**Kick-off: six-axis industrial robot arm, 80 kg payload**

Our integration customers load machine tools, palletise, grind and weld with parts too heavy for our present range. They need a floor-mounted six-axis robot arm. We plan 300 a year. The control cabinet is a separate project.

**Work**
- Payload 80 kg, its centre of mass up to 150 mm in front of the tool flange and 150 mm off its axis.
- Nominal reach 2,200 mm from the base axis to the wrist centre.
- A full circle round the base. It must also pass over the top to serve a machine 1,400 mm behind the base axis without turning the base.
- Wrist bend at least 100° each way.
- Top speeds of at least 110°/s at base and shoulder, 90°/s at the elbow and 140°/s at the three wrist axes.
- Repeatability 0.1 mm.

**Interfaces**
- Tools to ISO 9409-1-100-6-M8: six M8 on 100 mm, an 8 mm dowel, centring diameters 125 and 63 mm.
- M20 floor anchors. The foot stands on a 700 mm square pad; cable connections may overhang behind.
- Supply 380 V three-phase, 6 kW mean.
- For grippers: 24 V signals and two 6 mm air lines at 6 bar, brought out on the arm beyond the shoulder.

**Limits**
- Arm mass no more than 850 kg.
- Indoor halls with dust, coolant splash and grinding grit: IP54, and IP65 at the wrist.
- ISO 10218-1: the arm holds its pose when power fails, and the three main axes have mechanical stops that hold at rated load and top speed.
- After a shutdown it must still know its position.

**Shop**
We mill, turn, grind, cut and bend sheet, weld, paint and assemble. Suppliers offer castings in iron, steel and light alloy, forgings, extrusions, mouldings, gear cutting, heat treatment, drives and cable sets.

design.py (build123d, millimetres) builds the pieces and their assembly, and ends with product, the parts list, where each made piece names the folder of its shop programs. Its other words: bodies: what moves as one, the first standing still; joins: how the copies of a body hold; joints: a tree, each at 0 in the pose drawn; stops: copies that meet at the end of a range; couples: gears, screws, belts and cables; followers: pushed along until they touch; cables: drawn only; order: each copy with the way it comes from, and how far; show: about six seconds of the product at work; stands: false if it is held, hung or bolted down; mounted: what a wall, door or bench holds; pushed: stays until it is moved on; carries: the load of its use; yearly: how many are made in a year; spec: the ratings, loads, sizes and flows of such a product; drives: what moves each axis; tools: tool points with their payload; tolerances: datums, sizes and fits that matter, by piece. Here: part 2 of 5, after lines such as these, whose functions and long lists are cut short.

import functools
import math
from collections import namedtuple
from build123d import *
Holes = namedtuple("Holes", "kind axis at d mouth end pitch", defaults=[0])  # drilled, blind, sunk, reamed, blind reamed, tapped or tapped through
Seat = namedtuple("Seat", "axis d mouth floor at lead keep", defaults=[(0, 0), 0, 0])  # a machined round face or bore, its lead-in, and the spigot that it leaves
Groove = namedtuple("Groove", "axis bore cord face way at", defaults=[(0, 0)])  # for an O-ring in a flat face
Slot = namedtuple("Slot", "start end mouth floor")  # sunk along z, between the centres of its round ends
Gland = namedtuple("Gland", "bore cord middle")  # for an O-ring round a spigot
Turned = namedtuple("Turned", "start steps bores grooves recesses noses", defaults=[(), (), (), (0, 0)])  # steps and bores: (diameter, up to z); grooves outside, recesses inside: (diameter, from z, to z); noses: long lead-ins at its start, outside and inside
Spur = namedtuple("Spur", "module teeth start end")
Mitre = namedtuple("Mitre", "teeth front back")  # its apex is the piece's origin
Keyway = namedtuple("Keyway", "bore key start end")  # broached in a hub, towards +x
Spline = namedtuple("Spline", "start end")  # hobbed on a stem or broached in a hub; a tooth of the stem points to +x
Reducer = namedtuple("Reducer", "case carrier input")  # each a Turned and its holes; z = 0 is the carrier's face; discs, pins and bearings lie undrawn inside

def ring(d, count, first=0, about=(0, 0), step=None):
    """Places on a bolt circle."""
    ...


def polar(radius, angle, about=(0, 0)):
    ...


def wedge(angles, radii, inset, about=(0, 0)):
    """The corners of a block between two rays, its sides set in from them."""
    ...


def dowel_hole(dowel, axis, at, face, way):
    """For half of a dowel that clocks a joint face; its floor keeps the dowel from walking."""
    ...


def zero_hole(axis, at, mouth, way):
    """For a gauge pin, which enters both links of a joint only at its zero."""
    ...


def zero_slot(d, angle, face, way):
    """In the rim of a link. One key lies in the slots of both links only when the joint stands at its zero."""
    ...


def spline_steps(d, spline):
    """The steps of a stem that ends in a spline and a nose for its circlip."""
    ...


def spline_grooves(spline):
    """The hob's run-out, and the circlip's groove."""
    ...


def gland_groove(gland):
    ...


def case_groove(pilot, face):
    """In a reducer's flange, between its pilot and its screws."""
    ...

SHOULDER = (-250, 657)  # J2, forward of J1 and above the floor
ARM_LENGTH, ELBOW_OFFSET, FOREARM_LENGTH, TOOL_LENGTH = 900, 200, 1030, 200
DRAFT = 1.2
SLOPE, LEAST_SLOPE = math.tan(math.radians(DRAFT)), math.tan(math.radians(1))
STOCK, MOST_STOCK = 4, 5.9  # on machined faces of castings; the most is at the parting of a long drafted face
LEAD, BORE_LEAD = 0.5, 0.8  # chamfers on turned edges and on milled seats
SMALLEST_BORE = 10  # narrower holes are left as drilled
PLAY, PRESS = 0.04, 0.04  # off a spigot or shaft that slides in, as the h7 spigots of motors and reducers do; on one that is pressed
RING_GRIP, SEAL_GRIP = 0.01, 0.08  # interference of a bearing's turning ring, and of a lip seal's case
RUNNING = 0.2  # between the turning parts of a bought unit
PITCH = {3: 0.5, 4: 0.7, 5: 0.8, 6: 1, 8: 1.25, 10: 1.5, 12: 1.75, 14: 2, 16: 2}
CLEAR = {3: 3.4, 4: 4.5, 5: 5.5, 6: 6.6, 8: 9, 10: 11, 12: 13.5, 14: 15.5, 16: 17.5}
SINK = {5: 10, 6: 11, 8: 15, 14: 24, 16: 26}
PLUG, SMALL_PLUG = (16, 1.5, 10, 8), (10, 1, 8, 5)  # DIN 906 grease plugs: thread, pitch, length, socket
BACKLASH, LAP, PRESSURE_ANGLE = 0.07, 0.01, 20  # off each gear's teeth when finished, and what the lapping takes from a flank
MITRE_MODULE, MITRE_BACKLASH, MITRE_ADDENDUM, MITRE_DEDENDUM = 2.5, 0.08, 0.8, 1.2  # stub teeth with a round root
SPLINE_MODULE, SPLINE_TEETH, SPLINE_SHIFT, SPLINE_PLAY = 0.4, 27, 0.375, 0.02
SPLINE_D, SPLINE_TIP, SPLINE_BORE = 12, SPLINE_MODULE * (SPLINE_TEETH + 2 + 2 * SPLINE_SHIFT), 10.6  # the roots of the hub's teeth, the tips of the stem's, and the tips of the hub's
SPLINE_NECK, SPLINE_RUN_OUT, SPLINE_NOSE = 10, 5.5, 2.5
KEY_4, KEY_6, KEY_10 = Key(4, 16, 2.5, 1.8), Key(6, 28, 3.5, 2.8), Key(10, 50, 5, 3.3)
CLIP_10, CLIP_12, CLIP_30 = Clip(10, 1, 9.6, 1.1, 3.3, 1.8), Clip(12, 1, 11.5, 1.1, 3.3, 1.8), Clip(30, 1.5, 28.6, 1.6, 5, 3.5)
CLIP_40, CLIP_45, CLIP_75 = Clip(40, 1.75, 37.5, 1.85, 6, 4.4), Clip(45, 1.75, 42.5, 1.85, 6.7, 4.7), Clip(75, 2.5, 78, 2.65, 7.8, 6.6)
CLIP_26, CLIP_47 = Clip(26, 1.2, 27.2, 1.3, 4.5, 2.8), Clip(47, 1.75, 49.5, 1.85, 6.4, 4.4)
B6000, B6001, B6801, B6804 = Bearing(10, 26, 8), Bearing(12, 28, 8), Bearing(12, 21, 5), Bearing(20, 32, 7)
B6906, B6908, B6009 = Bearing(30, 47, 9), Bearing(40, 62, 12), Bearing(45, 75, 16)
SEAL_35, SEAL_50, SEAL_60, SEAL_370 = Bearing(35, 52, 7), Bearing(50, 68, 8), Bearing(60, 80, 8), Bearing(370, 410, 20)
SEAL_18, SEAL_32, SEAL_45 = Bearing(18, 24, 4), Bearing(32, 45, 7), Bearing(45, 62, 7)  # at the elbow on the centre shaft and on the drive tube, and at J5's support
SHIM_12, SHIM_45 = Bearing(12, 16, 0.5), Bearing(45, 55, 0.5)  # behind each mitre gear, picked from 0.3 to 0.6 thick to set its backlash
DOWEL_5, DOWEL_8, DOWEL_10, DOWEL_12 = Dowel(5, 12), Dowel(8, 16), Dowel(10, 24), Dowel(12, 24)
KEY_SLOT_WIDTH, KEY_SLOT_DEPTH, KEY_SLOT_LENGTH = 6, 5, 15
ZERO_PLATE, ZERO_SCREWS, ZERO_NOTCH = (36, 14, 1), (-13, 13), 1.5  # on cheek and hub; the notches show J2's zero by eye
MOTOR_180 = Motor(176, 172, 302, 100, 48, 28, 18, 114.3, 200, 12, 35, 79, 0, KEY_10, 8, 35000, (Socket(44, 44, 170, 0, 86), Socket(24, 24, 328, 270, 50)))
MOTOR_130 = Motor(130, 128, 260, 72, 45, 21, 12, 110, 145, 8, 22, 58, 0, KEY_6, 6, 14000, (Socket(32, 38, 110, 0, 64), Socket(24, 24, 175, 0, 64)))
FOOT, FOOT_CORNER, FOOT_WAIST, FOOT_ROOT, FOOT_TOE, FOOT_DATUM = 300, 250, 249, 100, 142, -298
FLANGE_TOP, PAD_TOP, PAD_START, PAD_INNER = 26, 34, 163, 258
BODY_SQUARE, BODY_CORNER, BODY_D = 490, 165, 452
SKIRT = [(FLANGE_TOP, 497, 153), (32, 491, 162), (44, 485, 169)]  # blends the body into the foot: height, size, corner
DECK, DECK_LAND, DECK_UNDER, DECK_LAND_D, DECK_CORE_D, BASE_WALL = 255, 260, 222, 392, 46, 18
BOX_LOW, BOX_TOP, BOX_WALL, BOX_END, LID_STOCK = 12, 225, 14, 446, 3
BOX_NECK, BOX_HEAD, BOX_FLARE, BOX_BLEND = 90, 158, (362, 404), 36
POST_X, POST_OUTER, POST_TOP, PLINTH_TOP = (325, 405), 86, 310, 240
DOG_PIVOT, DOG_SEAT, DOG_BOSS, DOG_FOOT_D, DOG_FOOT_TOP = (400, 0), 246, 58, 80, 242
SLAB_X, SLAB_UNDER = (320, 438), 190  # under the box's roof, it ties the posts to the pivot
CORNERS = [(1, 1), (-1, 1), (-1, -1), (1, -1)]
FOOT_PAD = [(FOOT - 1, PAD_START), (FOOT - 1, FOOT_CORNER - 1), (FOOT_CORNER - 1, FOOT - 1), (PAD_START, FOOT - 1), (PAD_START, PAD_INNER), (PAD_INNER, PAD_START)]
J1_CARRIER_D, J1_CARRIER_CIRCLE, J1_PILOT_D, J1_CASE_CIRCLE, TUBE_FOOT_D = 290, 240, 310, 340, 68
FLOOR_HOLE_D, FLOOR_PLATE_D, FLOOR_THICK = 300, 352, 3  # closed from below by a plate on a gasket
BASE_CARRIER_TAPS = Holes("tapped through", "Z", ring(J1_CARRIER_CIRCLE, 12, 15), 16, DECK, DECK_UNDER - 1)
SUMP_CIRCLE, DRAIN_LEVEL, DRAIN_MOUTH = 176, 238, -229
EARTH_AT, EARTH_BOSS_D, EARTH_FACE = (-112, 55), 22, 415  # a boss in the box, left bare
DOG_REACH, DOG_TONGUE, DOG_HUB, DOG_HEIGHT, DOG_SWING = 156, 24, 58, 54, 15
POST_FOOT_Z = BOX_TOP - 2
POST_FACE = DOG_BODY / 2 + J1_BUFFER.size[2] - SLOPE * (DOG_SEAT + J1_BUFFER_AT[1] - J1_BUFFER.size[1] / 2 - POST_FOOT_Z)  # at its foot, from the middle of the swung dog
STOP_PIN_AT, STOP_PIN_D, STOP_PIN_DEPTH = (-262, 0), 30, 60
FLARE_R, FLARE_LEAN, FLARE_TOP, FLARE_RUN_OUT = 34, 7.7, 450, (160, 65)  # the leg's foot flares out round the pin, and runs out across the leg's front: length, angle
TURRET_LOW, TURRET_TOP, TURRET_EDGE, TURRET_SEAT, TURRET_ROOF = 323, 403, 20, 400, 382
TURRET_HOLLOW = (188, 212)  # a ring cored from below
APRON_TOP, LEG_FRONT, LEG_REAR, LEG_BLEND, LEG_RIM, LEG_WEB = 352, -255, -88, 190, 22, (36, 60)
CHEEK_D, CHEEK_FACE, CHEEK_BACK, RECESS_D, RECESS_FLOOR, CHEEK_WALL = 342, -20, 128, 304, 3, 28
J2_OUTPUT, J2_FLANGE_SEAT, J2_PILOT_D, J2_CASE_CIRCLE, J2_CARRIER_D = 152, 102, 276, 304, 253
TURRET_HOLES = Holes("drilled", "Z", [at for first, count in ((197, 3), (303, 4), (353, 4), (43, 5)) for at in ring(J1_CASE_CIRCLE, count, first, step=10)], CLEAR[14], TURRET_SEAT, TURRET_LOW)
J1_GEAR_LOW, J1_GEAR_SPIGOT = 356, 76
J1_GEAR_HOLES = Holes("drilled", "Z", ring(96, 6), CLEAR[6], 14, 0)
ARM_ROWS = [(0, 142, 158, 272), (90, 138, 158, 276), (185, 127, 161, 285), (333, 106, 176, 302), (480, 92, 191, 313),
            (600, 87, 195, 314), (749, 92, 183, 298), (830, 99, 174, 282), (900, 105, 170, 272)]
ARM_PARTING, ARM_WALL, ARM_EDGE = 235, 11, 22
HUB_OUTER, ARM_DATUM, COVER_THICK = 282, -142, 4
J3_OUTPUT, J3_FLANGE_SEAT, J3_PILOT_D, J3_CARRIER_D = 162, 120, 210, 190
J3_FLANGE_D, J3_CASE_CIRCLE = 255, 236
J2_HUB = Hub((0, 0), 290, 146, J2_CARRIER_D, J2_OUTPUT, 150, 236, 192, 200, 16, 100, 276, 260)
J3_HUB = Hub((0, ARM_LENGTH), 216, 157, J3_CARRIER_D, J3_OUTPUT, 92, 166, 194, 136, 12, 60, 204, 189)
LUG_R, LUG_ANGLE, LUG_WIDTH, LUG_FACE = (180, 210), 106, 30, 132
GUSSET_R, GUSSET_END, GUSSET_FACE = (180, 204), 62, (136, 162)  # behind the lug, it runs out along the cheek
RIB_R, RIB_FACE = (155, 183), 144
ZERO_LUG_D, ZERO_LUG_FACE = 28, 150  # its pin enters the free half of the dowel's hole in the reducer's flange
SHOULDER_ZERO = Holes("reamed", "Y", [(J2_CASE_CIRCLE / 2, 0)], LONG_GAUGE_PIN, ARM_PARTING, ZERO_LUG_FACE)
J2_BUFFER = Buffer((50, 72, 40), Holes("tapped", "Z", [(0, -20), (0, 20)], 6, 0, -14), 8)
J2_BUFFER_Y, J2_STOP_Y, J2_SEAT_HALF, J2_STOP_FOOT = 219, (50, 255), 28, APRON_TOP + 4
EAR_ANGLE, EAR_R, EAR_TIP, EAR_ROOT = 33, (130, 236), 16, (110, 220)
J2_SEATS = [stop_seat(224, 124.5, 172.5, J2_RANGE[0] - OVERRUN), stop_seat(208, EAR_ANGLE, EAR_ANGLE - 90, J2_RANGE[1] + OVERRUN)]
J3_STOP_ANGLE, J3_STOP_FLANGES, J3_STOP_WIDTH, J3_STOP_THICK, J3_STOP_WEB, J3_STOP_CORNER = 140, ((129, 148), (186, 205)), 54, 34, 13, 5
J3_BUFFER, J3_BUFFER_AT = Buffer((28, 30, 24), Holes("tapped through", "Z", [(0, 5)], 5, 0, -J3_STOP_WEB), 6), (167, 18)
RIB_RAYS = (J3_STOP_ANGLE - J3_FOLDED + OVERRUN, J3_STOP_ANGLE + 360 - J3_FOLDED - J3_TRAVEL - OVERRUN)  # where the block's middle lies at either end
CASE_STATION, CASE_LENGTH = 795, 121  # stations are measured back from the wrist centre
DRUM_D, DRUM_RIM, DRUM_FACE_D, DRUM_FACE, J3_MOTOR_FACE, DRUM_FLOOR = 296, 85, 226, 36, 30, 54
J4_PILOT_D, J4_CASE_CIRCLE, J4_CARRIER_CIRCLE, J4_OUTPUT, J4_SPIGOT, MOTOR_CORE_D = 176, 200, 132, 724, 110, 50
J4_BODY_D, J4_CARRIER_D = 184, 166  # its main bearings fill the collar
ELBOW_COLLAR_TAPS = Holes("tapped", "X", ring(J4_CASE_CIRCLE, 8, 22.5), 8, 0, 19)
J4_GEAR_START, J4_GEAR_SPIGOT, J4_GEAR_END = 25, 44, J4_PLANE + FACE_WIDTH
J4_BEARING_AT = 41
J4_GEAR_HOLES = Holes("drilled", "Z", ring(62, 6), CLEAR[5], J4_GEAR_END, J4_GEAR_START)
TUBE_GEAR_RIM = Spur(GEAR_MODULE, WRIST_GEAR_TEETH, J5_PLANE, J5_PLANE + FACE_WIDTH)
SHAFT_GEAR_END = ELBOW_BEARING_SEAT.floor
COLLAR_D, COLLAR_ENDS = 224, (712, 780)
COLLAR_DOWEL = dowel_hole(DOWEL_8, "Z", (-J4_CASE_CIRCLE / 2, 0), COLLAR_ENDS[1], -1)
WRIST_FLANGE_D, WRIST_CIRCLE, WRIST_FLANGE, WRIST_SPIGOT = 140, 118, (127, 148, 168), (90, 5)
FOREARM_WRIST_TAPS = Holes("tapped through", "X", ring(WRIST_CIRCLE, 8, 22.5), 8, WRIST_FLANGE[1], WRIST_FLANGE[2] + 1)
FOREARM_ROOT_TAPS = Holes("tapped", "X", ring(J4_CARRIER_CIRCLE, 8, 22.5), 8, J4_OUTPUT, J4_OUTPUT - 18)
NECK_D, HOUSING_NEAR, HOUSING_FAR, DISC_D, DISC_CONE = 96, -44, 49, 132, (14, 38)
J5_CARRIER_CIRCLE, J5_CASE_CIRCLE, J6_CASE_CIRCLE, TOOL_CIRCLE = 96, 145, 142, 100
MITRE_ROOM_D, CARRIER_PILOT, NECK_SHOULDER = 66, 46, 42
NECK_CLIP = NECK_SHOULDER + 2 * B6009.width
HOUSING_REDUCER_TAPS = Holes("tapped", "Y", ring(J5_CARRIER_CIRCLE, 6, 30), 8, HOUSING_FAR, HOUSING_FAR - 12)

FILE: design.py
CARRIER_SCREWS = ring(53, 4, 45)
HOUSING_CARRIER_TAPS = Holes("tapped", "Y", CARRIER_SCREWS, 4, HOUSING_NEAR, HOUSING_NEAR + 8)
HOUSING_GROOVE = Groove("X", 96, 2, WRIST_FLANGE[1], -1)
HOUSING_PORT = Holes("tapped through", "Z", [(0, 0)], SMALL_PLUG[0], NECK_D / 2 + 1, MITRE_ROOM_D / 2 - 5, SMALL_PLUG[1])
HOUSING_HOLES = Holes("drilled", "X", FOREARM_WRIST_TAPS.at, CLEAR[8], WRIST_FLANGE[1], WRIST_FLANGE[0])
HOUSING_J5_DOWEL = dowel_hole(DOWEL_5, "Y", (-J5_CARRIER_CIRCLE / 2, 0), HOUSING_FAR, -1)
HOUSING_ZERO = zero_hole("Z", (sum(WRIST_FLANGE[:2]) / 2, 0), WRIST_FLANGE_D / 2, -1)

# ---------------------------------------------------------------- wrist gearing, measured from each mitre's apex
SMALL_MITRE, LARGE_MITRE = Mitre(16, 15, 24), Mitre(24, 24.5, 36)
SHAFT_SHOULDER, SHAFT_CLIP, STEM_SPLINE = 28, 70, Spline(78, 90)
HUB_SPLINE = STEM_SPLINE._replace(start=SHAFT_CLIP + 3)  # in every hub on such a stem
MITRE_STEM = B6001.bore + RING_GRIP
CROSS_BEARINGS = (SHAFT_SHOULDER, SHAFT_CLIP - B6001.width)
CROSS_BORES = [(B6001.outside, SHAFT_SHOULDER + B6001.width), (24, CROSS_BEARINGS[1])]
MITRE_SHAFT = Turned(SMALL_MITRE.back, [(SHIM_12.outside, SHAFT_SHOULDER - SHIM_12.width), *spline_steps(MITRE_STEM, STEM_SPLINE)],
                     grooves=[(CLIP_12.groove, SHAFT_CLIP, SHAFT_CLIP + CLIP_12.slot), *spline_grooves(STEM_SPLINE)])
TUBE_SOCKET = (95, 125)
TUBE_KEY_END = TUBE_SOCKET[1] - 21
TUBE_MITRE = Turned(LARGE_MITRE.back, [(50, NECK_SHOULDER - SHIM_45.width), (B6009.bore, TUBE_SOCKET[1])], grooves=[(CLIP_45.groove, NECK_CLIP, NECK_CLIP + CLIP_45.slot)],
                    recesses=[(34, TUBE_KEY_END - 4, TUBE_KEY_END)])
TUBE_MITRE_BORES = [*CROSS_BORES, (B6001.outside, TUBE_SOCKET[0]), (B6906.bore, TUBE_SOCKET[1])]
BEND_SPLINE = Spline(86, 102)
J5_INPUT_END, J5_SPLINE = BEND_SPLINE.end - HOUSING_FAR, Spline(BEND_SPLINE.start - 5 - HOUSING_FAR, BEND_SPLINE.end - HOUSING_FAR)  # from the reducer's face
BEND_MITRE = Turned(LARGE_MITRE.back, [(22, HOUSING_FAR - SHIM_12.width), *spline_steps(SPLINE_D, BEND_SPLINE)], grooves=spline_grooves(BEND_SPLINE))
SUPPORT_SEAL_AT, SUPPORT_AT, CARRIER_END = 54.5, 63, 81
CARRIER_FLANGE, CARRIER_GLAND = 50, Gland(CARRIER_PILOT - 4, 2.5, 39)
CARRIER = Turned(SHAFT_SHOULDER, [(CARRIER_PILOT - PLAY, -HOUSING_NEAR), (61, CARRIER_FLANGE), (SEAL_45.bore, SUPPORT_AT), (B6908.bore, CARRIER_END)], [*CROSS_BORES, (B6001.outside, CARRIER_END)],
                 [(CLIP_40.groove, SUPPORT_AT + B6908.width, SUPPORT_AT + B6908.width + CLIP_40.slot), gland_groove(CARRIER_GLAND)])
CARRIER_HOLES = Holes("drilled", "Z", CARRIER_SCREWS, CLEAR[4], CARRIER_FLANGE, -HOUSING_NEAR)
SIDE_RIM = Spur(1.5, 28, CARRIER_END + 1, CARRIER_END + 13)
SIDE_GEAR_D, SIDE_PITCH = SIDE_RIM.module * (SIDE_RIM.teeth + 2), SIDE_RIM.module * SIDE_RIM.teeth
SIDE_GEAR = Turned(SHAFT_CLIP + CLIP_12.slot, [(26, SIDE_RIM.start), (SIDE_GEAR_D, SIDE_RIM.end)], [(SPLINE_D + 0.5, HUB_SPLINE.start), (SPLINE_BORE, HUB_SPLINE.end), (22, SIDE_RIM.end)])
IDLER_RIM, IDLER_BEARING_AT, POCKET_FLOOR = SIDE_RIM._replace(end=SIDE_RIM.end + 2), SIDE_RIM.start + 2, SIDE_RIM.start - 3
IDLER_CLIP = IDLER_BEARING_AT + B6000.width
IDLER_GEAR = Turned(IDLER_RIM.start, [(SIDE_GEAR_D, IDLER_RIM.end)], [(23, IDLER_BEARING_AT), (B6000.outside - RING_GRIP, IDLER_RIM.end)], recesses=[(CLIP_26.groove, IDLER_CLIP, IDLER_CLIP + CLIP_26.slot)])
IDLER_PIN = Turned(POCKET_FLOOR - 18, [(B6000.bore + PRESS, POCKET_FLOOR), (14, IDLER_BEARING_AT), (B6000.bore, IDLER_CLIP + 3)], grooves=[(CLIP_10.groove, IDLER_CLIP, IDLER_CLIP + CLIP_10.slot)])
TUBE_CLIP = CASE_STATION + TUBE_GEAR_RIM.end
TUBE_END = TUBE_CLIP + 5  # its seal stays on the centre shaft's land, and its end clear of the shaft gear, wherever that shaft floats
DRIVE_TUBE = Turned(TUBE_SOCKET[0] + 1, [(B6906.bore - PLAY, TUBE_SOCKET[1] + 0.5), (SEAL_32.bore, CASE_STATION + J4_BEARING_AT), (B6906.bore, TUBE_END)],
                    [(B6801.outside, TUBE_END - SEAL_18.width), (SEAL_18.outside, TUBE_END)], [(CLIP_30.groove, TUBE_CLIP, TUBE_CLIP + CLIP_30.slot)], noses=(2, 0))
TUBE_KEYS_AT = (TUBE_SOCKET[1] - 11, TUBE_CLIP - 10)
TUBE_MITRE_KEYWAY = Keyway(B6906.bore, KEY_4, TUBE_KEY_END, TUBE_SOCKET[1])
# The centre shaft is two like lengths, each a socket in front and a mitre shaft's end behind. The first runs in a sealed ball bearing halfway along
# the drive tube, and the second carries the shaft gear. Either span whirls at 13,000 rpm, over five times its speed. Their spline is packed with paste
CENTRE_PITCH = (CASE_STATION + SHAFT_GEAR_END - STEM_SPLINE.end) / 2
CENTRE_SPLINE, CENTRE_CLIP = Spline(*[z + CENTRE_PITCH for z in STEM_SPLINE]), SHAFT_CLIP + CENTRE_PITCH
CENTRE_BEARING_AT, SOCKET_FLOOR = CENTRE_CLIP - B6801.width, STEM_SPLINE.end + SPLINE_NOSE + 1
CENTRE_SHAFT = Turned(HUB_SPLINE.start, [(SEAL_18.bore, CENTRE_BEARING_AT - 2), (14.5, CENTRE_BEARING_AT), *spline_steps(MITRE_STEM, CENTRE_SPLINE)], [(SPLINE_BORE, SOCKET_FLOOR), (0, CENTRE_SPLINE.end + SPLINE_NOSE)],
                      [(CLIP_12.groove, CENTRE_CLIP, CENTRE_CLIP + CLIP_12.slot), *spline_grooves(CENTRE_SPLINE)], [(SPLINE_D + 1, HUB_SPLINE.end, SOCKET_FLOOR - 0.5)], (1, 1.2))

# ---------------------------------------------------------------- tilting body: its z runs out to the tool
COVER_R, COVER_STRAIGHT, COVER_END, COVER_END_HALF, COVER_Y = 55, 92, 128.5, 41, (-116, -108)
NEAR_CHEEK, FAR_CHEEK, FAR_CHEEK_D, FAR_WEB_HALF = -54, (53, 74), 160, 48  # the cast cheeks pass the wrist housing by 3
SHELL_D, SHELL_SHOULDER, SHELL_ENDS = 154, (126, 107), (89, 140)
CROSS_STATION, CROSS_BOSS_D, POCKET_WIDTH = 2 * SIDE_PITCH, 58, 66
CROSS_HEAD_D, CROSS_HEAD_CONE = 76, (-36, -24)  # the boss swells round the carrier's flange
J5_PILOT_D, J6_PILOT_D, J6_OUTPUT, J6_CARRIER_D, J6_BACK = 130, 124, 177, 116, 119
TILT_J6_BORES = [(48, J6_BACK - 1), (J6_PILOT_D, SHELL_ENDS[1])]
TILT_J6_FLOOR = 90
TILT_J5_BORE = Seat("Y", J5_PILOT_D, FAR_CHEEK[1], FAR_CHEEK[0] - 3, lead=BORE_LEAD)
TILT_SUPPORT_BORE = Seat("Y", B6908.outside - RING_GRIP, -POCKET_FLOOR, NEAR_CHEEK + 3, lead=LEAD)
TILT_CARRIER_FACE = Seat("Y", B6908.outside, -POCKET_FLOOR, HOUSING_NEAR, (0, CROSS_STATION))
TILT_CARRIER_BORE = Seat("Y", CARRIER_PILOT, HOUSING_NEAR, -4, (0, CROSS_STATION), LEAD)
TILT_IDLER_HOLE = Holes("blind reamed", "Y", [(0, SIDE_PITCH)], B6000.bore, -POCKET_FLOOR, 2 - IDLER_PIN.start)
TILT_CARRIER_TAPS = Holes("tapped", "Y", [(x, CROSS_STATION + z) for x, z in CARRIER_SCREWS], 4, HOUSING_NEAR, HOUSING_NEAR + 8)
COVER_SCREWS = [(s * x, z) for x, z in ((22, -38), (43, 47), (32, 116)) for s in (1, -1)]
TILT_COVER_TAPS = Holes("tapped", "Y", COVER_SCREWS, 5, COVER_Y[1], COVER_Y[1] + 12)
TILT_J5_TAPS = Holes("tapped", "Y", ring(J5_CASE_CIRCLE, 8, 22.5), 6, FAR_CHEEK[1], FAR_CHEEK[1] - 12)
TILT_J6_TAPS = Holes("tapped", "Z", ring(J6_CASE_CIRCLE, 10, 18), 5, SHELL_ENDS[1], SHELL_ENDS[1] - 12)
TILT_PORTS = [Holes("tapped", axis, [(0, 111)], SMALL_PLUG[0], s * (SHELL_D / 2 + 1), s * (SHELL_D / 2 - 14), SMALL_PLUG[1]) for axis, s in (("X", -1), ("Y", 1))]  # fill and drain of J6
TILT_PORT_WAYS = [Holes("drilled", port.axis, port.at, port.d - port.pitch, port.mouth, port.mouth / 4) for port in TILT_PORTS]
TILT_POCKET_PORTS = Holes("tapped through", "X", [(-92, z) for z in (5, CROSS_STATION - 5)], SMALL_PLUG[0], -COVER_R, 1 - POCKET_WIDTH / 2, SMALL_PLUG[1])  # fill and drain of the side gears
TILT_J5_DOWEL = dowel_hole(DOWEL_5, "Y", (J5_CASE_CIRCLE / 2, 0), FAR_CHEEK[1], -1)
TILT_J6_DOWEL = dowel_hole(DOWEL_5, "Z", (-J6_CASE_CIRCLE / 2, 0), SHELL_ENDS[1], -1)
TILT_J5_ZERO = zero_hole("X", (0, 116), SHELL_D / 2, -1)  # pairs with the wrist housing's
TILT_J6_ZERO = zero_slot(SHELL_D, 0, SHELL_ENDS[1], -1)
COVER_EDGE, COVER_SPIGOT = 3, 3
COVER_GROOVE = Groove("Y", POCKET_WIDTH + 5, 2, COVER_Y[1], -1)  # drawn out to follow the gear pocket
COVER_SINKS = Holes("sunk", "Y", COVER_SCREWS, SINK[5], COVER_Y[0], COVER_Y[0] + 5)
COVER_HOLES = Holes("drilled", "Y", COVER_SCREWS, CLEAR[5], COVER_SINKS.end, COVER_Y[1])
J5_FLANGE_END, J5_COVER_PILOT = 88, 124
GREASE_COVER = Turned(J5_FLANGE_END, [(FAR_CHEEK_D, 106), (130, 116)], [(J5_COVER_PILOT, 108), (0, 116)])
GREASE_COVER_PORT = Holes("tapped through", "Z", [(0, 0)], SMALL_PLUG[0], GREASE_COVER.steps[1][1], GREASE_COVER.bores[0][1], SMALL_PLUG[1])
GREASE_COVER_SINKS = Holes("sunk", "Z", TILT_J5_TAPS.at, SINK[6], 106, 99)
GREASE_COVER_HOLES = Holes("drilled", "Z", TILT_J5_TAPS.at, CLEAR[6], GREASE_COVER_SINKS.end, J5_FLANGE_END)
TOOL_D, TOOL_SPIGOT, TOOL_RECESS = 132, (125, 8), 63  # tools are centred on the spigot, h8, or in the recess, H7
TOOL_FLANGE = Turned(J6_OUTPUT - 2, [(TOOL_D, TOOL_LENGTH - TOOL_SPIGOT[1]), (TOOL_SPIGOT[0], TOOL_LENGTH)], [(J6_CARRIER_D, J6_OUTPUT), (0, TOOL_LENGTH - 12), (TOOL_RECESS, TOOL_LENGTH)])
TOOL_TAPS = Holes("tapped", "Z", ring(TOOL_CIRCLE, 6, 30), 8, TOOL_LENGTH, TOOL_LENGTH - 14)
TOOL_ZEROS = [zero_slot(TOOL_D, angle, TOOL_LENGTH, -1) for angle in (0, 270)]  # through the spigot's edge into the disc behind it
TOOL_DOWEL = Holes("reamed", "Z", ring(TOOL_CIRCLE, 1), DOWEL_8.d, TOOL_LENGTH, J6_OUTPUT)  # its back takes the carrier's dowel
TOOL_SINKS = Holes("sunk", "Z", ring(TOOL_CIRCLE, 5, 60, step=60), SINK[8], TOOL_LENGTH, TOOL_LENGTH - 9)
TOOL_HOLES = Holes("drilled", "Z", TOOL_SINKS.at, CLEAR[8], TOOL_SINKS.end, J6_OUTPUT)

# ---------------------------------------------------------------- cycloidal reducers, with their own main bearings
J1_RATIO, J2_RATIO, J3_RATIO, J4_RATIO, J5_RATIO, J6_RATIO = 35.25, 141, 171, 32.54, 93, 77
# J1 to J6: outside the screws that pass through a carrier, inside those that end in it
CARRIER_GROOVES = [Groove("Z", bore, cord, 0, 1) for bore, cord in ((265, 3), (165, 3), (105, 3), (145, 2), (108, 2), (75, 2))]
J1_TOP, J1_SCREW_SEAT = J1_GEAR_LOW - DECK, 78
J1_REDUCER = Reducer(
    (Turned(8, [(SEAL_370.bore, TURRET_LOW - DECK), (J1_PILOT_D - PLAY, 83), (290, 95)], [(310 + RUNNING, 60 + RUNNING), (270 + RUNNING, 95)]),
     Holes("tapped", "Z", TURRET_HOLES.at, 14, TURRET_LOW - DECK, 40),
     dowel_hole(DOWEL_10, "Z", (-J1_CASE_CIRCLE / 2, 0), TURRET_LOW - DECK, -1), case_groove(J1_PILOT_D, TURRET_LOW - DECK)),
    (Turned(0, [(J1_CARRIER_D - PLAY, 8), (310, 60), (270, 98)], [(66, 20), (126, 36), (112, 98)]), Holes("drilled", "Z", BASE_CARRIER_TAPS.at, CLEAR[16], 0, 98), Holes("sunk", "Z", BASE_CARRIER_TAPS.at, SINK[16], 98, J1_SCREW_SEAT),
     Holes("drilled", "Z", ring(SUMP_CIRCLE, 3, 180), 30, 0, 98), dowel_hole(DOWEL_10, "Z", (J1_CARRIER_CIRCLE / 2, 0), 0, 1), CARRIER_GROOVES[0]),
    (Turned(20 + RUNNING, [(126 - RUNNING, 36 - RUNNING), (112 - RUNNING, J1_TOP), (J1_GEAR_SPIGOT - PLAY, J1_TOP + 6)], [(66, J1_TOP + 6)]), Holes("tapped", "Z", J1_GEAR_HOLES.at, 6, J1_TOP, J1_TOP - 14)))
J2_FLANGE, J2_END_SEAT = (24, J2_OUTPUT - J2_FLANGE_SEAT), 30
J2_REDUCER = Reducer(
    (Turned(10, [(J2_PILOT_D, J2_FLANGE[0]), (325, J2_FLANGE[1]), (J2_PILOT_D - PLAY, 66), (258, 112)], [(240 + RUNNING, 112)]),
     Holes("drilled", "Z", ring(J2_CASE_CIRCLE, 16, 11.25), CLEAR[12], *J2_FLANGE), Holes("reamed", "Z", SHOULDER_ZERO.at, DOWEL_10.d, *J2_FLANGE), case_groove(J2_PILOT_D, J2_FLANGE[1])),
    (Turned(0, [(J2_CARRIER_D - PLAY, 9), (240, 112)], [(56, 112)]), Holes("tapped", "Z", ring(J2_HUB.circle, 12, 15), 16, 0, 28),
     dowel_hole(DOWEL_10, "Z", (J2_HUB.circle / 2, 0), 0, 1), CARRIER_GROOVES[1]),
    (Turned(6, [(56 - RUNNING, 110), (SEAL_50.bore, J2_OUTPUT - 8)], [(SINK[8], J2_END_SEAT), (CLEAR[8], J2_OUTPUT - MOTOR_180.shaft_length), (MOTOR_180.shaft, J2_OUTPUT - 8)]),
     Keyway(MOTOR_180.shaft, MOTOR_180.key, J2_OUTPUT - MOTOR_180.shaft_length, J2_OUTPUT - 8)))
J3_FLANGE, J3_END_SEAT = (22, J3_OUTPUT - J3_FLANGE_SEAT), 36
J3_REDUCER = Reducer(
    (Turned(8, [(J3_PILOT_D, J3_FLANGE[0]), (J3_FLANGE_D, J3_FLANGE[1]), (J3_PILOT_D - PLAY, 56), (194, 100)], [(180 + RUNNING, 100)]),
     Holes("drilled", "Z", ring(J3_CASE_CIRCLE, 12, 15), CLEAR[10], *J3_FLANGE), dowel_hole(DOWEL_10, "Z", (J3_CASE_CIRCLE / 2, 0), J3_FLANGE[1], -1), case_groove(J3_PILOT_D, J3_FLANGE[1])),
    (Turned(0, [(J3_CARRIER_D - PLAY, 7), (180, 100)], [(41, 100)]), Holes("tapped", "Z", ring(J3_HUB.circle, 12, 15), 12, 0, 22),
     dowel_hole(DOWEL_10, "Z", (J3_HUB.circle / 2, 0), 0, 1), CARRIER_GROOVES[2]),
    (Turned(6, [(41 - RUNNING, 98), (SEAL_35.bore, 124)], [(SINK[6] + 1, J3_END_SEAT), (CLEAR[6], J3_OUTPUT - J3_MOTOR_FACE - MOTOR_130.shaft_length), (MOTOR_130.shaft, 124)]),
     Keyway(MOTOR_130.shaft, MOTOR_130.key, J3_OUTPUT - J3_MOTOR_FACE - MOTOR_130.shaft_length, 124)))
J4_NOSE, J4_FLANGE, J4_BACK, J4_SCREW_SEAT = -5, (COLLAR_ENDS[1] - J4_OUTPUT, CASE_STATION - J4_OUTPUT), CASE_STATION + J4_GEAR_START - J4_OUTPUT, 75
J4_REDUCER = Reducer(
    (Turned(2, [(J4_BODY_D - PLAY, J4_FLANGE[0]), (228, J4_FLANGE[1]), (J4_PILOT_D - PLAY, 83)], [(J4_CARRIER_D + RUNNING, 68 + RUNNING), (156 + RUNNING, 83)]),
     Holes("drilled", "Z", ELBOW_COLLAR_TAPS.at, CLEAR[8], *J4_FLANGE), dowel_hole(DOWEL_8, "Z", (J4_CASE_CIRCLE / 2, 0), J4_FLANGE[1], -1),
     dowel_hole(DOWEL_8, "Z", COLLAR_DOWEL.at[0], J4_FLANGE[0], 1), case_groove(J4_PILOT_D, J4_FLANGE[1])),
    (Turned(J4_NOSE, [(J4_SPIGOT - PLAY, 0), (J4_CARRIER_D, 68), (156, 90)], [(SEAL_32.outside, J4_NOSE + SEAL_32.width), (38, 10), (78, 90)]), Holes("drilled", "Z", FOREARM_ROOT_TAPS.at, CLEAR[8], 0, 90), Holes("sunk", "Z", FOREARM_ROOT_TAPS.at, SINK[8], 90, J4_SCREW_SEAT),
     dowel_hole(DOWEL_8, "Z", (J4_CARRIER_CIRCLE / 2, 0), 0, 1), CARRIER_GROOVES[3]),
    (Turned(11, [(78 - RUNNING, J4_BACK), (J4_GEAR_SPIGOT - PLAY, J4_BACK + 5)], [(36, J4_BACK + 5)]), Holes("tapped", "Z", J4_GEAR_HOLES.at, 5, J4_BACK, J4_BACK - 12)))
WRIST_INPUT_BORES, WRIST_INPUT_STEPS = [(26, 20), (40, 38)], [(26 - RUNNING, 20 + RUNNING), (40 - RUNNING, 38 - RUNNING)]  # the crank, shut in the carrier
J5_FLANGE, J5_SCREW_SEAT = (FAR_CHEEK[1] - HOUSING_FAR, J5_FLANGE_END - HOUSING_FAR), 44.5
J5_CARRIER_DOWEL = dowel_hole(DOWEL_5, "Z", (-J5_CARRIER_CIRCLE / 2, 0), 0, 1)  # pressed into the carrier, as the tilting body has to pass over the housing's face
J5_REDUCER = Reducer(
    (Turned(3, [(J5_PILOT_D - PLAY, J5_FLANGE[0]), (FAR_CHEEK_D, J5_FLANGE[1]), (J5_COVER_PILOT - PLAY, 55)], [(117 + RUNNING, 55)]),
     Holes("drilled", "Z", TILT_J5_TAPS.at, CLEAR[6], *J5_FLANGE), dowel_hole(DOWEL_5, "Z", (J5_CASE_CIRCLE / 2, 0), J5_FLANGE[0], 1), case_groove(J5_COVER_PILOT, J5_FLANGE[1])),
    (Turned(-4, [(MITRE_ROOM_D - PLAY, 0), (117, 55)], WRIST_INPUT_BORES + [(26, 55)]), Holes("drilled", "Z", HOUSING_REDUCER_TAPS.at, CLEAR[8], 0, 55), Holes("sunk", "Z", HOUSING_REDUCER_TAPS.at, SINK[8], 55, J5_SCREW_SEAT),
     J5_CARRIER_DOWEL, CARRIER_GROOVES[4]),
    (Turned(0, WRIST_INPUT_STEPS + [(26 - RUNNING, J5_INPUT_END)], [(SPLINE_D, J5_SPLINE.start), (SPLINE_BORE, J5_INPUT_END)]), J5_SPLINE))
J6_FLANGE, J6_SCREW_SEAT = (11, J6_OUTPUT - SHELL_ENDS[1]), 17

J6_INPUT_END, J6_SPLINE = J6_OUTPUT - CROSS_STATION - SHAFT_SHOULDER, Spline(*[J6_OUTPUT - CROSS_STATION - z for z in HUB_SPLINE[::-1]])
J6_REDUCER = Reducer(
    (Turned(3, [(131, J6_FLANGE[0]), (SHELL_D + 1, J6_FLANGE[1]), (J6_PILOT_D - PLAY, J6_OUTPUT - J6_BACK)], [(J6_CARRIER_D + RUNNING, J6_OUTPUT - J6_BACK)]),
     Holes("drilled", "Z", TILT_J6_TAPS.at, CLEAR[5], *J6_FLANGE), Holes("sunk", "Z", TILT_J6_TAPS.at, SINK[5], J6_FLANGE[0], J6_SCREW_SEAT),
     dowel_hole(DOWEL_5, "Z", TILT_J6_DOWEL.at[0], J6_FLANGE[1], -1), case_groove(J6_PILOT_D, J6_FLANGE[1])),
    (Turned(0, [(J6_CARRIER_D - PLAY, J6_OUTPUT - J6_BACK)], WRIST_INPUT_BORES + [(26, J6_OUTPUT - J6_BACK)]), Holes("tapped", "Z", TOOL_SINKS.at, 8, 0, 14),
     dowel_hole(DOWEL_8, "Z", (TOOL_CIRCLE / 2, 0), 0, 1), CARRIER_GROOVES[5]),
    (Turned(J6_SPLINE.start, WRIST_INPUT_STEPS + [(26 - RUNNING, J6_INPUT_END)], [(SPLINE_BORE, J6_SPLINE.end), (SPLINE_D, J6_INPUT_END)]), J6_SPLINE))
CASE_GROOVES = [unit.case[-1] for unit in (J1_REDUCER, J2_REDUCER, J3_REDUCER, J4_REDUCER, J5_REDUCER, J6_REDUCER)]


# ================================================================ features
BOTTOM = (Align.CENTER, Align.CENTER, Align.MIN)


def point(axis, at, level):
    return Vector(*{"X": (level, *at), "Y": (at[0], level, at[1]), "Z": (*at, level)}[axis])


def station(axis, level, way=1, at=(0, 0), turn=0):
    """A place whose z runs along the axis (way -1: against it), and whose x is turned from the first cross axis towards the second."""
    return Plane(point(axis, at, level), x_dir=point(axis, polar(1, turn), 0), z_dir=point(axis, (0, 0), way)).location


def side(y):
    """The plane at y, with the piece's x and z as its own x and y; it looks towards -y."""
    return Plane.XZ.offset(-y)


def way_of(start, end):
    return 1 if end > start else -1


def barrel(axis, d, start, end, at=(0, 0), end_d=None, mode=Mode.ADD):
    """A cylinder along an axis, or a cone that ends at end_d."""
    with Locations(station(axis, start, way_of(start, end), at)):
        if end_d is None:
            return Cylinder(d / 2, abs(end - start), align=BOTTOM, mode=mode)
        return Cone(d / 2, end_d / 2, abs(end - start), align=BOTTOM, mode=mode)


def drafted(axis, d, start, end, at=(0, 0), mode=Mode.ADD):
    """A boss or core that narrows from start to end."""
    return barrel(axis, d, start, end, at, d - 2 * SLOPE * abs(end - start), mode)


def ridged(axis, pull, d, face, ridge):
    """A round end that lies along the pull: it leans away both ways from its ridge at the parting."""
    way, r = way_of(face, ridge), d / 2 + 1
    across = next(name for name in "XYZ" if name not in (axis, pull))
    roof = [(-r, face), (-r, ridge - way * SLOPE * r), (0, ridge), (r, ridge - way * SLOPE * r), (r, face)]
    with BuildPart() as end:
        barrel(axis, d, face, ridge)
        prism(roof if pull < axis else [c[::-1] for c in roof], across, -r, r, mode=Mode.INTERSECT)
    add(end.part)


def outline(corners, plane=Plane.XY):
    """A face through corners (u, v) or (u, v, radius)."""
    if sum(a[0] * b[1] - a[1] * b[0] for a, b in zip(corners, corners[1:] + corners[:1])) < 0:
        corners = corners[::-1]
    with BuildSketch(plane) as sketch:
        with BuildLine():
            Polyline(*[c[:2] for c in corners], close=True)
        make_face()
        for u, v, radius in [c for c in corners if len(c) > 2]:
            fillet(sketch.vertices().sort_by_distance((u, v, 0))[0], radius)
    return sketch.sketch.face()


def lathed(axis, profile, at=(0, 0), mode=Mode.ADD):
    """A body of revolution from its half section: (radius, level) or (radius, level, edge radius)."""
    radial, along = point(axis, (1, 0), 0), point(axis, (0, 0), 1)
    plane = Plane(point(axis, at, 0), x_dir=radial, z_dir=radial.cross(along))
    return revolve(outline(profile, plane), Axis(plane.origin, along), mode=mode)


def pitch_of(holes):
    return holes.pitch or PITCH[holes.d]


def groove_sizes(groove):
    """Middle diameter, width and depth: the ring is squeezed by a fifth."""
    return groove.bore + groove.cord, round(1.35 * groove.cord, 1), round(0.8 * groove.cord, 1)


def cutters(f):
    """What a seat, slot, O-ring groove, keyway, hub's spline or set of holes takes away. A blind thread has its tap drill 3 pitches deeper."""
    if isinstance(f, Slot):
        with BuildSketch(Plane.XY.offset(f.mouth)) as slot:
            SlotCenterPoint((Vector(f.start) + Vector(f.end)) / 2, f.end, KEY_SLOT_WIDTH)
        return [extrude(slot.sketch, f.floor - f.mouth, mode=Mode.PRIVATE)]
    if isinstance(f, Spline):
        return [prism(broach_outline(), "Z", f.start, f.end, mode=Mode.PRIVATE)]
    if isinstance(f, Keyway):
        return [prism(rectangle((0, f.bore / 2 + f.key.hub_depth), about(0, f.key.width)), "Z", f.start, f.end, mode=Mode.PRIVATE)]
    if isinstance(f, Groove):
        d, width, depth = groove_sizes(f)
        return [lathed(f.axis, rectangle(about(d / 2, width), (f.face, f.face + f.way * depth)), f.at, Mode.PRIVATE)]
    if isinstance(f, Seat):
        r, inner, sunk = f.d / 2, f.keep / 2, f.mouth + way_of(f.mouth, f.floor) * f.lead
        if f.keep:
            section = [(inner - f.lead, f.mouth), (r, f.mouth), (r, f.floor), (inner, f.floor)] + [(inner, sunk)] * bool(f.lead)
        else:
            section = [(r + f.lead, f.mouth), (0, f.mouth), (0, f.floor), (r, f.floor)] + [(r, sunk)] * bool(f.lead)
        return [lathed(f.axis, section, f.at, Mode.PRIVATE)]
    section = [(0, f.mouth), (f.d / 2, f.mouth), (f.d / 2, f.end)]
    if f.kind == "tapped":
        r, floor = (f.d - pitch_of(f)) / 2, f.end + 3 * pitch_of(f) * way_of(f.mouth, f.end)
        section += [(r, f.end), (r, floor)]
    hole = lathed(f.axis, section + [(0, section[-1][1])], mode=Mode.PRIVATE)
    return [hole.moved(Pos(point(f.axis, at, 0))) for at in f.at]


def machine(*features):
    if features:
        add([cutter for f in features for cutter in cutters(f)], mode=Mode.SUBTRACT)


def tap_under(buffer, places):
    """The threads for a buffer at each of these places."""
    add([cutter.moved(place) for place in places for cutter in cutters(buffer.taps._replace(mouth=1))], mode=Mode.SUBTRACT)


def tangent_point(corner, centre, radius, hand):
    """Where a line from the corner touches the circle."""
    towards = math.degrees(math.atan2(corner[1] - centre[1], corner[0] - centre[0]))
    return polar(radius, towards + hand * math.degrees(math.acos(radius / math.dist(corner, centre))), centre)


def prism(corners, axis, start, end, draft=0, mode=Mode.ADD):
    """An outline across an axis, extruded from start to end."""
    plane = {"X": Plane.YZ.offset(start), "Y": side(start), "Z": Plane.XY.offset(start)}[axis]
    return extrude(outline(corners, plane), abs(end - start), dir=point(axis, (0, 0), way_of(start, end)), taper=draft, mode=mode)


def chamfered(steps, start, inside, nose=0):
    """The corners (radius, z) of stepped diameters, with a lead-in on each outer edge; nose is a longer one at the start."""
    beyond = 2 * max(d for d, _ in steps) if inside else 0
    sizes, corners, way = [beyond, *[d for d, _ in steps], beyond], [], -1 if inside else 1
    for k, (d, end) in enumerate(steps):
        for z, neighbour, into in ((start, sizes[k], 1), (end, sizes[k + 2], -1)):
            lead = nose if nose and not corners else min(LEAD, way * (d - neighbour) / 4)
            corners += [(d / 2 - way * lead, z), (d / 2, z + into * lead)][::into] if lead > 0 and d >= inside * SMALLEST_BORE else [(d / 2, z)]
        start = end
    return corners


def turned_profile(t):
    """Outside and bore of a turned piece, each from its start to its end."""
    return chamfered(t.steps, t.start, False, t.noses[0]), chamfered(t.bores or [(0, t.steps[-1][1])], t.start, True, t.noses[1])


def sink_groove(d, start, end):
    lathed("Z", [(d / 2, start), (d, start), (d, end), (d / 2, end)], mode=Mode.SUBTRACT)


def turn(t, profile=None):
    """Revolves a turned piece about z, and sinks its grooves."""
    outside, bore = profile or turned_profile(t)
    lathed("Z", outside + bore[::-1])
    for groove in t.grooves:
        sink_groove(*groove)
    for recess in t.recesses:
        barrel("Z", *recess, mode=Mode.SUBTRACT)


def zero_taps(flat):
    """For a zero plate."""
    return Holes("tapped", "X", [(flat.at[0], flat.at[1] + off) for off in ZERO_SCREWS], 3, flat.face, flat.face + 7)


def zero_flat_end(flat, side_y):
    """The flat under that plate is milled from one side of the link as far as this y."""
    return flat.at[0] + way_of(side_y, flat.at[0]) * (ZERO_PLATE[1] / 2 + 2)


def zero_flat(flat, side_y):
    prism(rectangle((flat.face - 10, flat.face), about(flat.at[1], 2 * ZERO_PLATE[0])), "Y", side_y, zero_flat_end(flat, side_y), mode=Mode.SUBTRACT)
    machine(zero_taps(flat))


def shaft_keyway(radius, width, depth, start, end):
    """Milled from +x, round at both ends, which are given by their centres."""
    with BuildSketch(Plane.YZ.offset(radius - depth)) as slot:
        with Locations((0, (start + end) / 2)):
            SlotCenterToCenter(end - start, width, rotation=90)
    extrude(slot.sketch, depth + 1, mode=Mode.SUBTRACT)


def key_span(key, middle):
    return middle - (key.length - key.width) / 2, middle + (key.length - key.width) / 2


def half_gap(radius, pitch_radius, module, backlash):
    """Half the angle between two involute flanks, in radians."""
    involute = lambda angle: math.tan(angle) - angle
    base = pitch_radius * math.cos(math.radians(PRESSURE_ANGLE))
    return (math.pi * module / 2 + backlash) / (2 * pitch_radius) - involute(math.radians(PRESSURE_ANGLE)) + involute(math.acos(min(base / radius, 1)))


def hobbed(rim, backlash, root, tip):
    """Cuts the gaps between involute teeth, each flank through three of its points; a tooth points to +x."""
    pitch = rim.module * rim.teeth / 2
    start = max(root, pitch * math.cos(math.radians(PRESSURE_ANGLE)))
    radii = [start, start + 0.4 * (tip - start), tip]
    angles = [math.degrees(half_gap(r, pitch, rim.module, backlash)) for r in radii]
    with BuildSketch(mode=Mode.PRIVATE) as gap:
        with BuildLine():
            for s in (1, -1):
                ThreePointArc(*[polar(r, s * a) for r, a in zip(radii, angles)])
                if start > root:
                    Line(polar(root, s * angles[0]), polar(start, s * angles[0]))
            ThreePointArc(polar(root, angles[0]), (root, 0), polar(root, -angles[0]))
            Line(polar(radii[-1], angles[-1]), polar(radii[-1], -angles[-1]))
        make_face()
    cutter = extrude(gap.sketch, rim.end - rim.start, dir=(0, 0, 1), mode=Mode.PRIVATE)
    with Locations((0, 0, rim.start)), PolarLocations(0, rim.teeth, 180 / rim.teeth):
        add(cutter, mode=Mode.SUBTRACT)


def spur_teeth(rim):
    pitch = rim.module * rim.teeth / 2
    hobbed(rim, BACKLASH, pitch - 1.25 * rim.module, pitch + 1.1 * rim.module)


def spline_gain():
    """What the profile shift adds to the thickness of a stem's tooth."""
    return 2 * SPLINE_SHIFT * SPLINE_MODULE * math.tan(math.radians(PRESSURE_ANGLE))


def spline_teeth(spline):
    root = SPLINE_MODULE * (SPLINE_TEETH / 2 + SPLINE_SHIFT - 1.25)
    hobbed(Spur(SPLINE_MODULE, SPLINE_TEETH, *spline), SPLINE_PLAY - spline_gain(), root, SPLINE_D / 2 + 0.1)


def broach_outline():
    """The corners of a hub's spline: three points of each flank; its tips are left by the bore."""
    half_tooth = lambda r: 180 / SPLINE_TEETH - math.degrees(half_gap(r, SPLINE_MODULE * SPLINE_TEETH / 2, SPLINE_MODULE, -spline_gain()))
    flank = [(r, half_tooth(r)) for r in (SPLINE_BORE / 2 - 0.05, (SPLINE_BORE + SPLINE_D) / 4, SPLINE_D / 2)]
    return [polar(r, 360 * k / SPLINE_TEETH - way * angle) for k in range(SPLINE_TEETH) for way in (1, -1) for r, angle in flank[::way]]


def mitre_blank(mitre):
    """The corners (radius, z) of a mitre gear's cone, from its front face to its back."""
    pitch, rise = MITRE_MODULE * mitre.teeth / 2, MITRE_ADDENDUM * MITRE_MODULE / math.sqrt(2)
    return [(mitre.front * (pitch + rise) / (pitch - rise), mitre.front), (pitch + rise, pitch - rise), (pitch + rise, pitch - rise + 1), (2 * pitch + 1 - mitre.back, mitre.back)]


def mitre_gap(mitre, level):
    """One tooth gap, about +x, where the plane z = level cuts it: involute flanks of the back cone's gear, and a round root."""
    pitch = MITRE_MODULE * mitre.teeth / math.sqrt(2)
    low = pitch - MITRE_DEDENDUM * MITRE_MODULE
    r = pitch * half_gap(pitch - 0.6 * MITRE_MODULE, pitch, MITRE_MODULE, MITRE_BACKLASH) * 0.93
    flank = [(low + r - r * math.cos(t), r * math.sin(t) / pitch) for t in map(math.radians, (25, 50, 75))]
    flank += [(rho := pitch + h * MITRE_MODULE, half_gap(rho, pitch, MITRE_MODULE, MITRE_BACKLASH)) for h in (-0.4, -0.1, 0.25, 0.6, 0.95)]
    places = [(rho, -a) for rho, a in flank[::-1]] + [(low, 0)] + flank
    return [Vector(*polar(level * rho / (2 * pitch - rho), math.degrees(a) * math.sqrt(2)), level) for rho, a in places]


def mitre_teeth(mitre):
    """Cuts the gaps of a straight mitre gear; a gap faces +x."""
    sections = []
    for level in (mitre.front - 4, mitre.back):
        places = mitre_gap(mitre, level)
        sections.append(Wire([Edge.make_spline(places), Edge.make_line(places[-1], places[0])]))
    with PolarLocations(0, mitre.teeth):
        add(Solid.make_loft(sections, ruled=True), mode=Mode.SUBTRACT)


def mitre_profile(mitre, stem, bores=None):
    """Outside and bore of a mitre gear on its stem."""
    stem_corners = [c for c in chamfered(stem.steps, stem.start, False) if c[1] > stem.start + LEAD]
    end = stem.steps[-1][1]
    return [*dict.fromkeys([*mitre_blank(mitre), (stem.steps[0][0] / 2, stem.start), *stem_corners])], chamfered(bores or [(0, end)], mitre.front, True)


# ================================================================ castings as they leave the sand, and the rooms that their cores form
def box_outline(wall, end):
    neck, head = BOX_NECK - wall, BOX_HEAD - wall
    half = [(BODY_D / 4, neck), (BOX_FLARE[0] + wall / 2, neck, BOX_BLEND + wall), (BOX_FLARE[1] + wall / 2, head, BOX_BLEND - wall), (end, head)]
    return half + [(c[0], -c[1], *c[2:]) for c in half[::-1]]


def rectangle(u, v, radius=0):
    return [(a, b, radius)[: 3 if radius else 2] for a, b in ((u[0], v[0]), (u[1], v[0]), (u[1], v[1]), (u[0], v[1]))]


def about(centre, size):
    return centre - size / 2, centre + size / 2


def bell(wall, low, high):
    """The base's body: a rounded square that closes in to a circle."""
    with BuildPart() as body:
        with BuildSketch(Plane.XY.offset(low)):
            RectangleRounded(BODY_SQUARE - 2 * wall, BODY_SQUARE - 2 * wall, BODY_CORNER - wall)
        with BuildSketch(Plane.XY.offset(high)):
            RectangleRounded(BODY_D - 2 * wall, BODY_D - 2 * wall, BODY_D / 2 - wall - 1)
        loft(ruled=True)
    return body.part


def post_outline(way):
    """A stop post: its inner face slants, to lie flat against the swung dog."""
    swing = math.radians(DOG_SWING)
    inner = [(x, POST_FACE / math.cos(swing) + (DOG_PIVOT[0] - x) * math.tan(swing)) for x in POST_X]
    return [(x, way * y, 5) for x, y in (*inner, (POST_X[1], POST_OUTER), (POST_X[0], POST_OUTER))]


@functools.cache
def base_body():
    quarter = [(FOOT_WAIST, FOOT_ROOT), (FOOT, FOOT_TOE), (FOOT, FOOT_CORNER), (FOOT_CORNER, FOOT), (FOOT_TOE, FOOT), (FOOT_ROOT, FOOT_WAIST)]
    flange = [(x * c - y * s, x * s + y * c) for c, s in ((1, 0), (0, 1), (-1, 0), (0, -1)) for x, y in quarter]
    with BuildPart() as body:
        for end in (FLANGE_TOP, -STOCK):
            prism(flange, "Z", BOX_LOW, end, DRAFT)
        for sx, sy in CORNERS:
            prism([(sx * x, sy * y) for x, y in FOOT_PAD], "Z", FLANGE_TOP, PAD_TOP + STOCK, DRAFT)
        add(bell(0, FLANGE_TOP, DECK + STOCK))
        for z, size, corner in SKIRT:
            with BuildSketch(Plane.XY.offset(z)):
                RectangleRounded(size, size, corner)
        loft(ruled=True)
        drafted("Z", DECK_LAND_D + 2 * STOCK, DECK, DECK_LAND + STOCK)
        prism(box_outline(0, BOX_END + 10), "Z", BOX_LOW, BOX_TOP, DRAFT)
        for s in (1, -1):
            prism(post_outline(s), "Z", POST_FOOT_Z, POST_TOP, DRAFT)
        prism(rectangle((POST_X[0] + 6, POST_X[1] - 6), about(0, 2 * POST_OUTER - 16)), "Z", POST_FOOT_Z, PLINTH_TOP, DRAFT)
        drafted("Z", DOG_FOOT_D, POST_FOOT_Z, DOG_FOOT_TOP, DOG_PIVOT)
        drafted("Z", DOG_BOSS, DOG_FOOT_TOP, DOG_SEAT + STOCK, DOG_PIVOT)
    return body.part


@functools.cache
def base_room():
    """Open to the floor plate, through the deck and to the lid, on whose face it leaves stock."""
    with BuildPart() as room:
        add(bell(BASE_WALL + 2, FLANGE_TOP, DECK_UNDER))
        drafted("Z", FLOOR_HOLE_D - 2, BOX_LOW, -40)
        drafted("Z", FLOOR_HOLE_D - 2, BOX_LOW, FLANGE_TOP + 1)
        prism(box_outline(BOX_WALL, BOX_END + 20), "Z", BOX_LOW + BOX_WALL, BOX_TOP - BOX_WALL, DRAFT)
        barrel("X", EARTH_BOSS_D, BOX_FLARE[0], EARTH_FACE, EARTH_AT, mode=Mode.SUBTRACT)
        prism(rectangle(SLAB_X, about(0, 2 * BOX_NECK)), "Z", SLAB_UNDER, BOX_TOP, mode=Mode.SUBTRACT)
        prism(rectangle((BOX_END + LID_STOCK, BOX_END + 60), about(0, 2 * BOX_HEAD + 20)), "Z", BOX_LOW, BOX_TOP + 10)
        drafted("Z", DECK_CORE_D + 2, DECK_UNDER - 1, DECK_LAND + 30)
    return room.part


def leg_outline(rim, low):
    """The leg under the cheek: a slope from the cheek's front, a blend and an upright; rim shrinks it to the pocket."""
    start, front = polar(CHEEK_D / 2 - rim - 0.5, 225, SHOULDER), LEG_FRONT + rim
    return [start, (front, start[1] - front + start[0], LEG_BLEND + rim), (front, low), (LEG_REAR - rim, low), (LEG_REAR - rim, SHOULDER[1])]


def leg_pocket(mouth, floor):
    with BuildPart() as pocket:
        prism(leg_outline(LEG_RIM, TURRET_LOW), "Y", mouth, floor, DRAFT)
        split(bisect_by=Plane.XY.offset(TURRET_TOP + 0.5))
        barrel("Y", CHEEK_D - 5, mouth, floor, SHOULDER, CHEEK_D + 1, Mode.SUBTRACT)
    return pocket.part


def flare_outline():
    """Under the leg: its rounded corner is centred on the stop pin."""
    (x, y), r = STOP_PIN_AT, FLARE_R
    corner = (x - r / math.tan(math.radians(FLARE_RUN_OUT[1] / 2)), y - r)
    tip = polar(*FLARE_RUN_OUT, corner)
    return [(*corner, r), (x + r, y - r), (x + 2 * r, tip[1]), tip]


def j2_stop_outline():
    """At the block's root, where its draft has grown it: the two buffers' seats, and its foot down the turret's side."""
    grown = SLOPE * (J2_BUFFER_Y - J2_STOP_Y[0])
    seats = [polar(J2_SEAT_HALF, looks + across, polar(grown, looks, at)) for at, looks in J2_SEATS for across in (90, -90)]
    return [*seats, (seats[-1][0], J2_STOP_FOOT), (seats[0][0], J2_STOP_FOOT)]


@functools.cache
def turret_body():
    r, cheek, low = BODY_D / 2, CHEEK_D / 2, TURRET_LOW - MOST_STOCK
    corners = [polar(FLARE_R - 5, 222, STOP_PIN_AT), (LEG_FRONT + 3, 0), (LEG_FRONT + 3, CHEEK_BACK - 3)]
    rim = low + LEAST_SLOPE * (r + 9)
    with BuildPart() as body:
        lathed("Z", [(0, low), (r, low), (r, TURRET_TOP, TURRET_EDGE), (0, TURRET_TOP)])
        prism([(0, 0), tangent_point(corners[0], (0, 0), r - 1, 1), *corners, tangent_point(corners[-1], (0, 0), r - 1, -1)], "Z", low, APRON_TOP)
        prism(flare_outline(), "Z", low, FLARE_TOP, FLARE_LEAN)
        lathed("Y", [(0, CHEEK_FACE), (cheek + 1, CHEEK_FACE, 4), (cheek + 1.5, 0), (cheek - 1.5, CHEEK_BACK, 3), (0, CHEEK_BACK)], SHOULDER)
        for end in (CHEEK_FACE + 0.5, CHEEK_BACK - 2):
            prism(leg_outline(0, low), "Y", 0, end, DRAFT)
        prism([(-r - 9, rim), (0, low), (r + 9, rim), (r + 9, low - 20), (-r - 9, low - 20)], "X", -2 * r, 2 * r, mode=Mode.SUBTRACT)
        barrel("Y", RECESS_D, CHEEK_FACE, RECESS_FLOOR, SHOULDER, RECESS_D - 4, Mode.SUBTRACT)
        prism(rectangle(about(SHOULDER[0], MOTOR_180.flange + 8), about(SHOULDER[1], MOTOR_180.flange + 8), 18), "Y", RECESS_FLOOR, -3, DRAFT)
        drafted("Y", J2_PILOT_D - 2 * STOCK + 1, CHEEK_BACK, CHEEK_WALL, SHOULDER, Mode.SUBTRACT)
        add([leg_pocket(CHEEK_FACE - 4, LEG_WEB[0]), leg_pocket(CHEEK_BACK, LEG_WEB[1])], mode=Mode.SUBTRACT)
        prism(j2_stop_outline(), "Y", *J2_STOP_Y, DRAFT)
    return body.part


@functools.cache
def turret_room():
    """Over the J1 reducer, for the centre gear, and the hollow round it."""
    (inner, outer), r, below = TURRET_HOLLOW, J1_PILOT_D / 2 - STOCK, TURRET_LOW - 12
    with BuildPart() as room:
        lathed("Z", [(0, below - 40), (outer + 1, below - 40), (outer - 1, TURRET_ROOF, 8), (inner + 1, TURRET_ROOF, 8), (inner - 1, below), (r + 1, below), (r - 1, TURRET_ROOF, 6), (0, TURRET_ROOF)])
    return room.part


def arm_section(row, wall):
    """A rounded section across the upper arm, drafted from the parting to both sides."""
    z, half, inner, outer = row
    half, inner, outer, edge = half - wall, inner + wall, outer - wall, ARM_EDGE - wall
    right = [(half - SLOPE * (ARM_PARTING - inner), inner, edge), (half, ARM_PARTING), (half - SLOPE * (outer - ARM_PARTING), outer, edge)]
    return outline(right + [(-c[0], *c[1:]) for c in right[::-1]], Plane.XY.offset(z))


def arc_rib(centre, radii, rays, inset, root, face):
    """A piece of a ring on the arm's inner side, its ends set in from two rays."""
    with BuildSketch(side(root)) as rib:
        with Locations(centre):
            Circle(radii[1] + 1)
            Circle(radii[0] - 1, mode=Mode.SUBTRACT)
        add(outline(wedge(rays, (radii[0] / 2, 2 * radii[1]), inset, centre)), mode=Mode.INTERSECT)
    extrude(rib.sketch, root - face, taper=DRAFT)


@functools.cache
def arm_body():
    with BuildPart() as body:
        for hub in (J2_HUB, J3_HUB):
            inner, outer, r = hub.face - STOCK, HUB_OUTER + STOCK, hub.d / 2
            relief = [(0, hub.output + STOCK), (hub.relief_d / 2 - 2, hub.output + STOCK), (hub.relief_d / 2, inner)]
            lathed("Y", [*relief, (r - SLOPE * (ARM_PARTING - inner), inner), (r, ARM_PARTING), (r - SLOPE * (outer - ARM_PARTING), outer), (0, outer)], hub.at)
        arc_rib(J3_HUB.at, RIB_R, RIB_RAYS, J3_STOP_WEB / 2 + J3_BUFFER.size[2], ARM_PARTING - 30, RIB_FACE)
        with BuildSketch(side(ARM_PARTING - 60)):
            with Locations(Location(polar(sum(LUG_R) / 2, LUG_ANGLE), LUG_ANGLE)):
                RectangleRounded(LUG_R[1] - LUG_R[0], LUG_WIDTH, 5)
        extrude(amount=ARM_PARTING - 60 - LUG_FACE, taper=DRAFT)
        with BuildPart():  # the gusset falls from the lug to the arm's side
            arc_rib(J2_HUB.at, GUSSET_R, (GUSSET_END, LUG_ANGLE), 0, ARM_PARTING - 60, LUG_FACE)
            high, low = [polar(GUSSET_R[0], angle)[0] for angle in (LUG_ANGLE, GUSSET_END)]
            prism([(high - 20, GUSSET_FACE[0]), (high, GUSSET_FACE[0]), (low, GUSSET_FACE[1]), (low + 20, GUSSET_FACE[1]), (low + 20, 0), (high - 20, 0)], "Z", 0, 2 * GUSSET_R[1], mode=Mode.SUBTRACT)
        foot, tip = [polar(radius, EAR_ANGLE) for radius in EAR_R]
        for end in about(J2_BUFFER_Y, J2_BUFFER.size[1]):
            prism([foot, (*tip, 4), (*polar(EAR_TIP, EAR_ANGLE + 90, tip), 10), EAR_ROOT], "Y", ARM_PARTING, end, DRAFT)
        prism(rectangle((J2_HUB.d / 2 - ZERO_LUG_D, (J2_CASE_CIRCLE + ZERO_LUG_D) / 2), about(0, ZERO_LUG_D), ZERO_LUG_D / 2 - 2), "Y", ARM_PARTING, ZERO_LUG_FACE, DRAFT)
        loft([arm_section(row, 0) for row in ARM_ROWS])
    return body.part
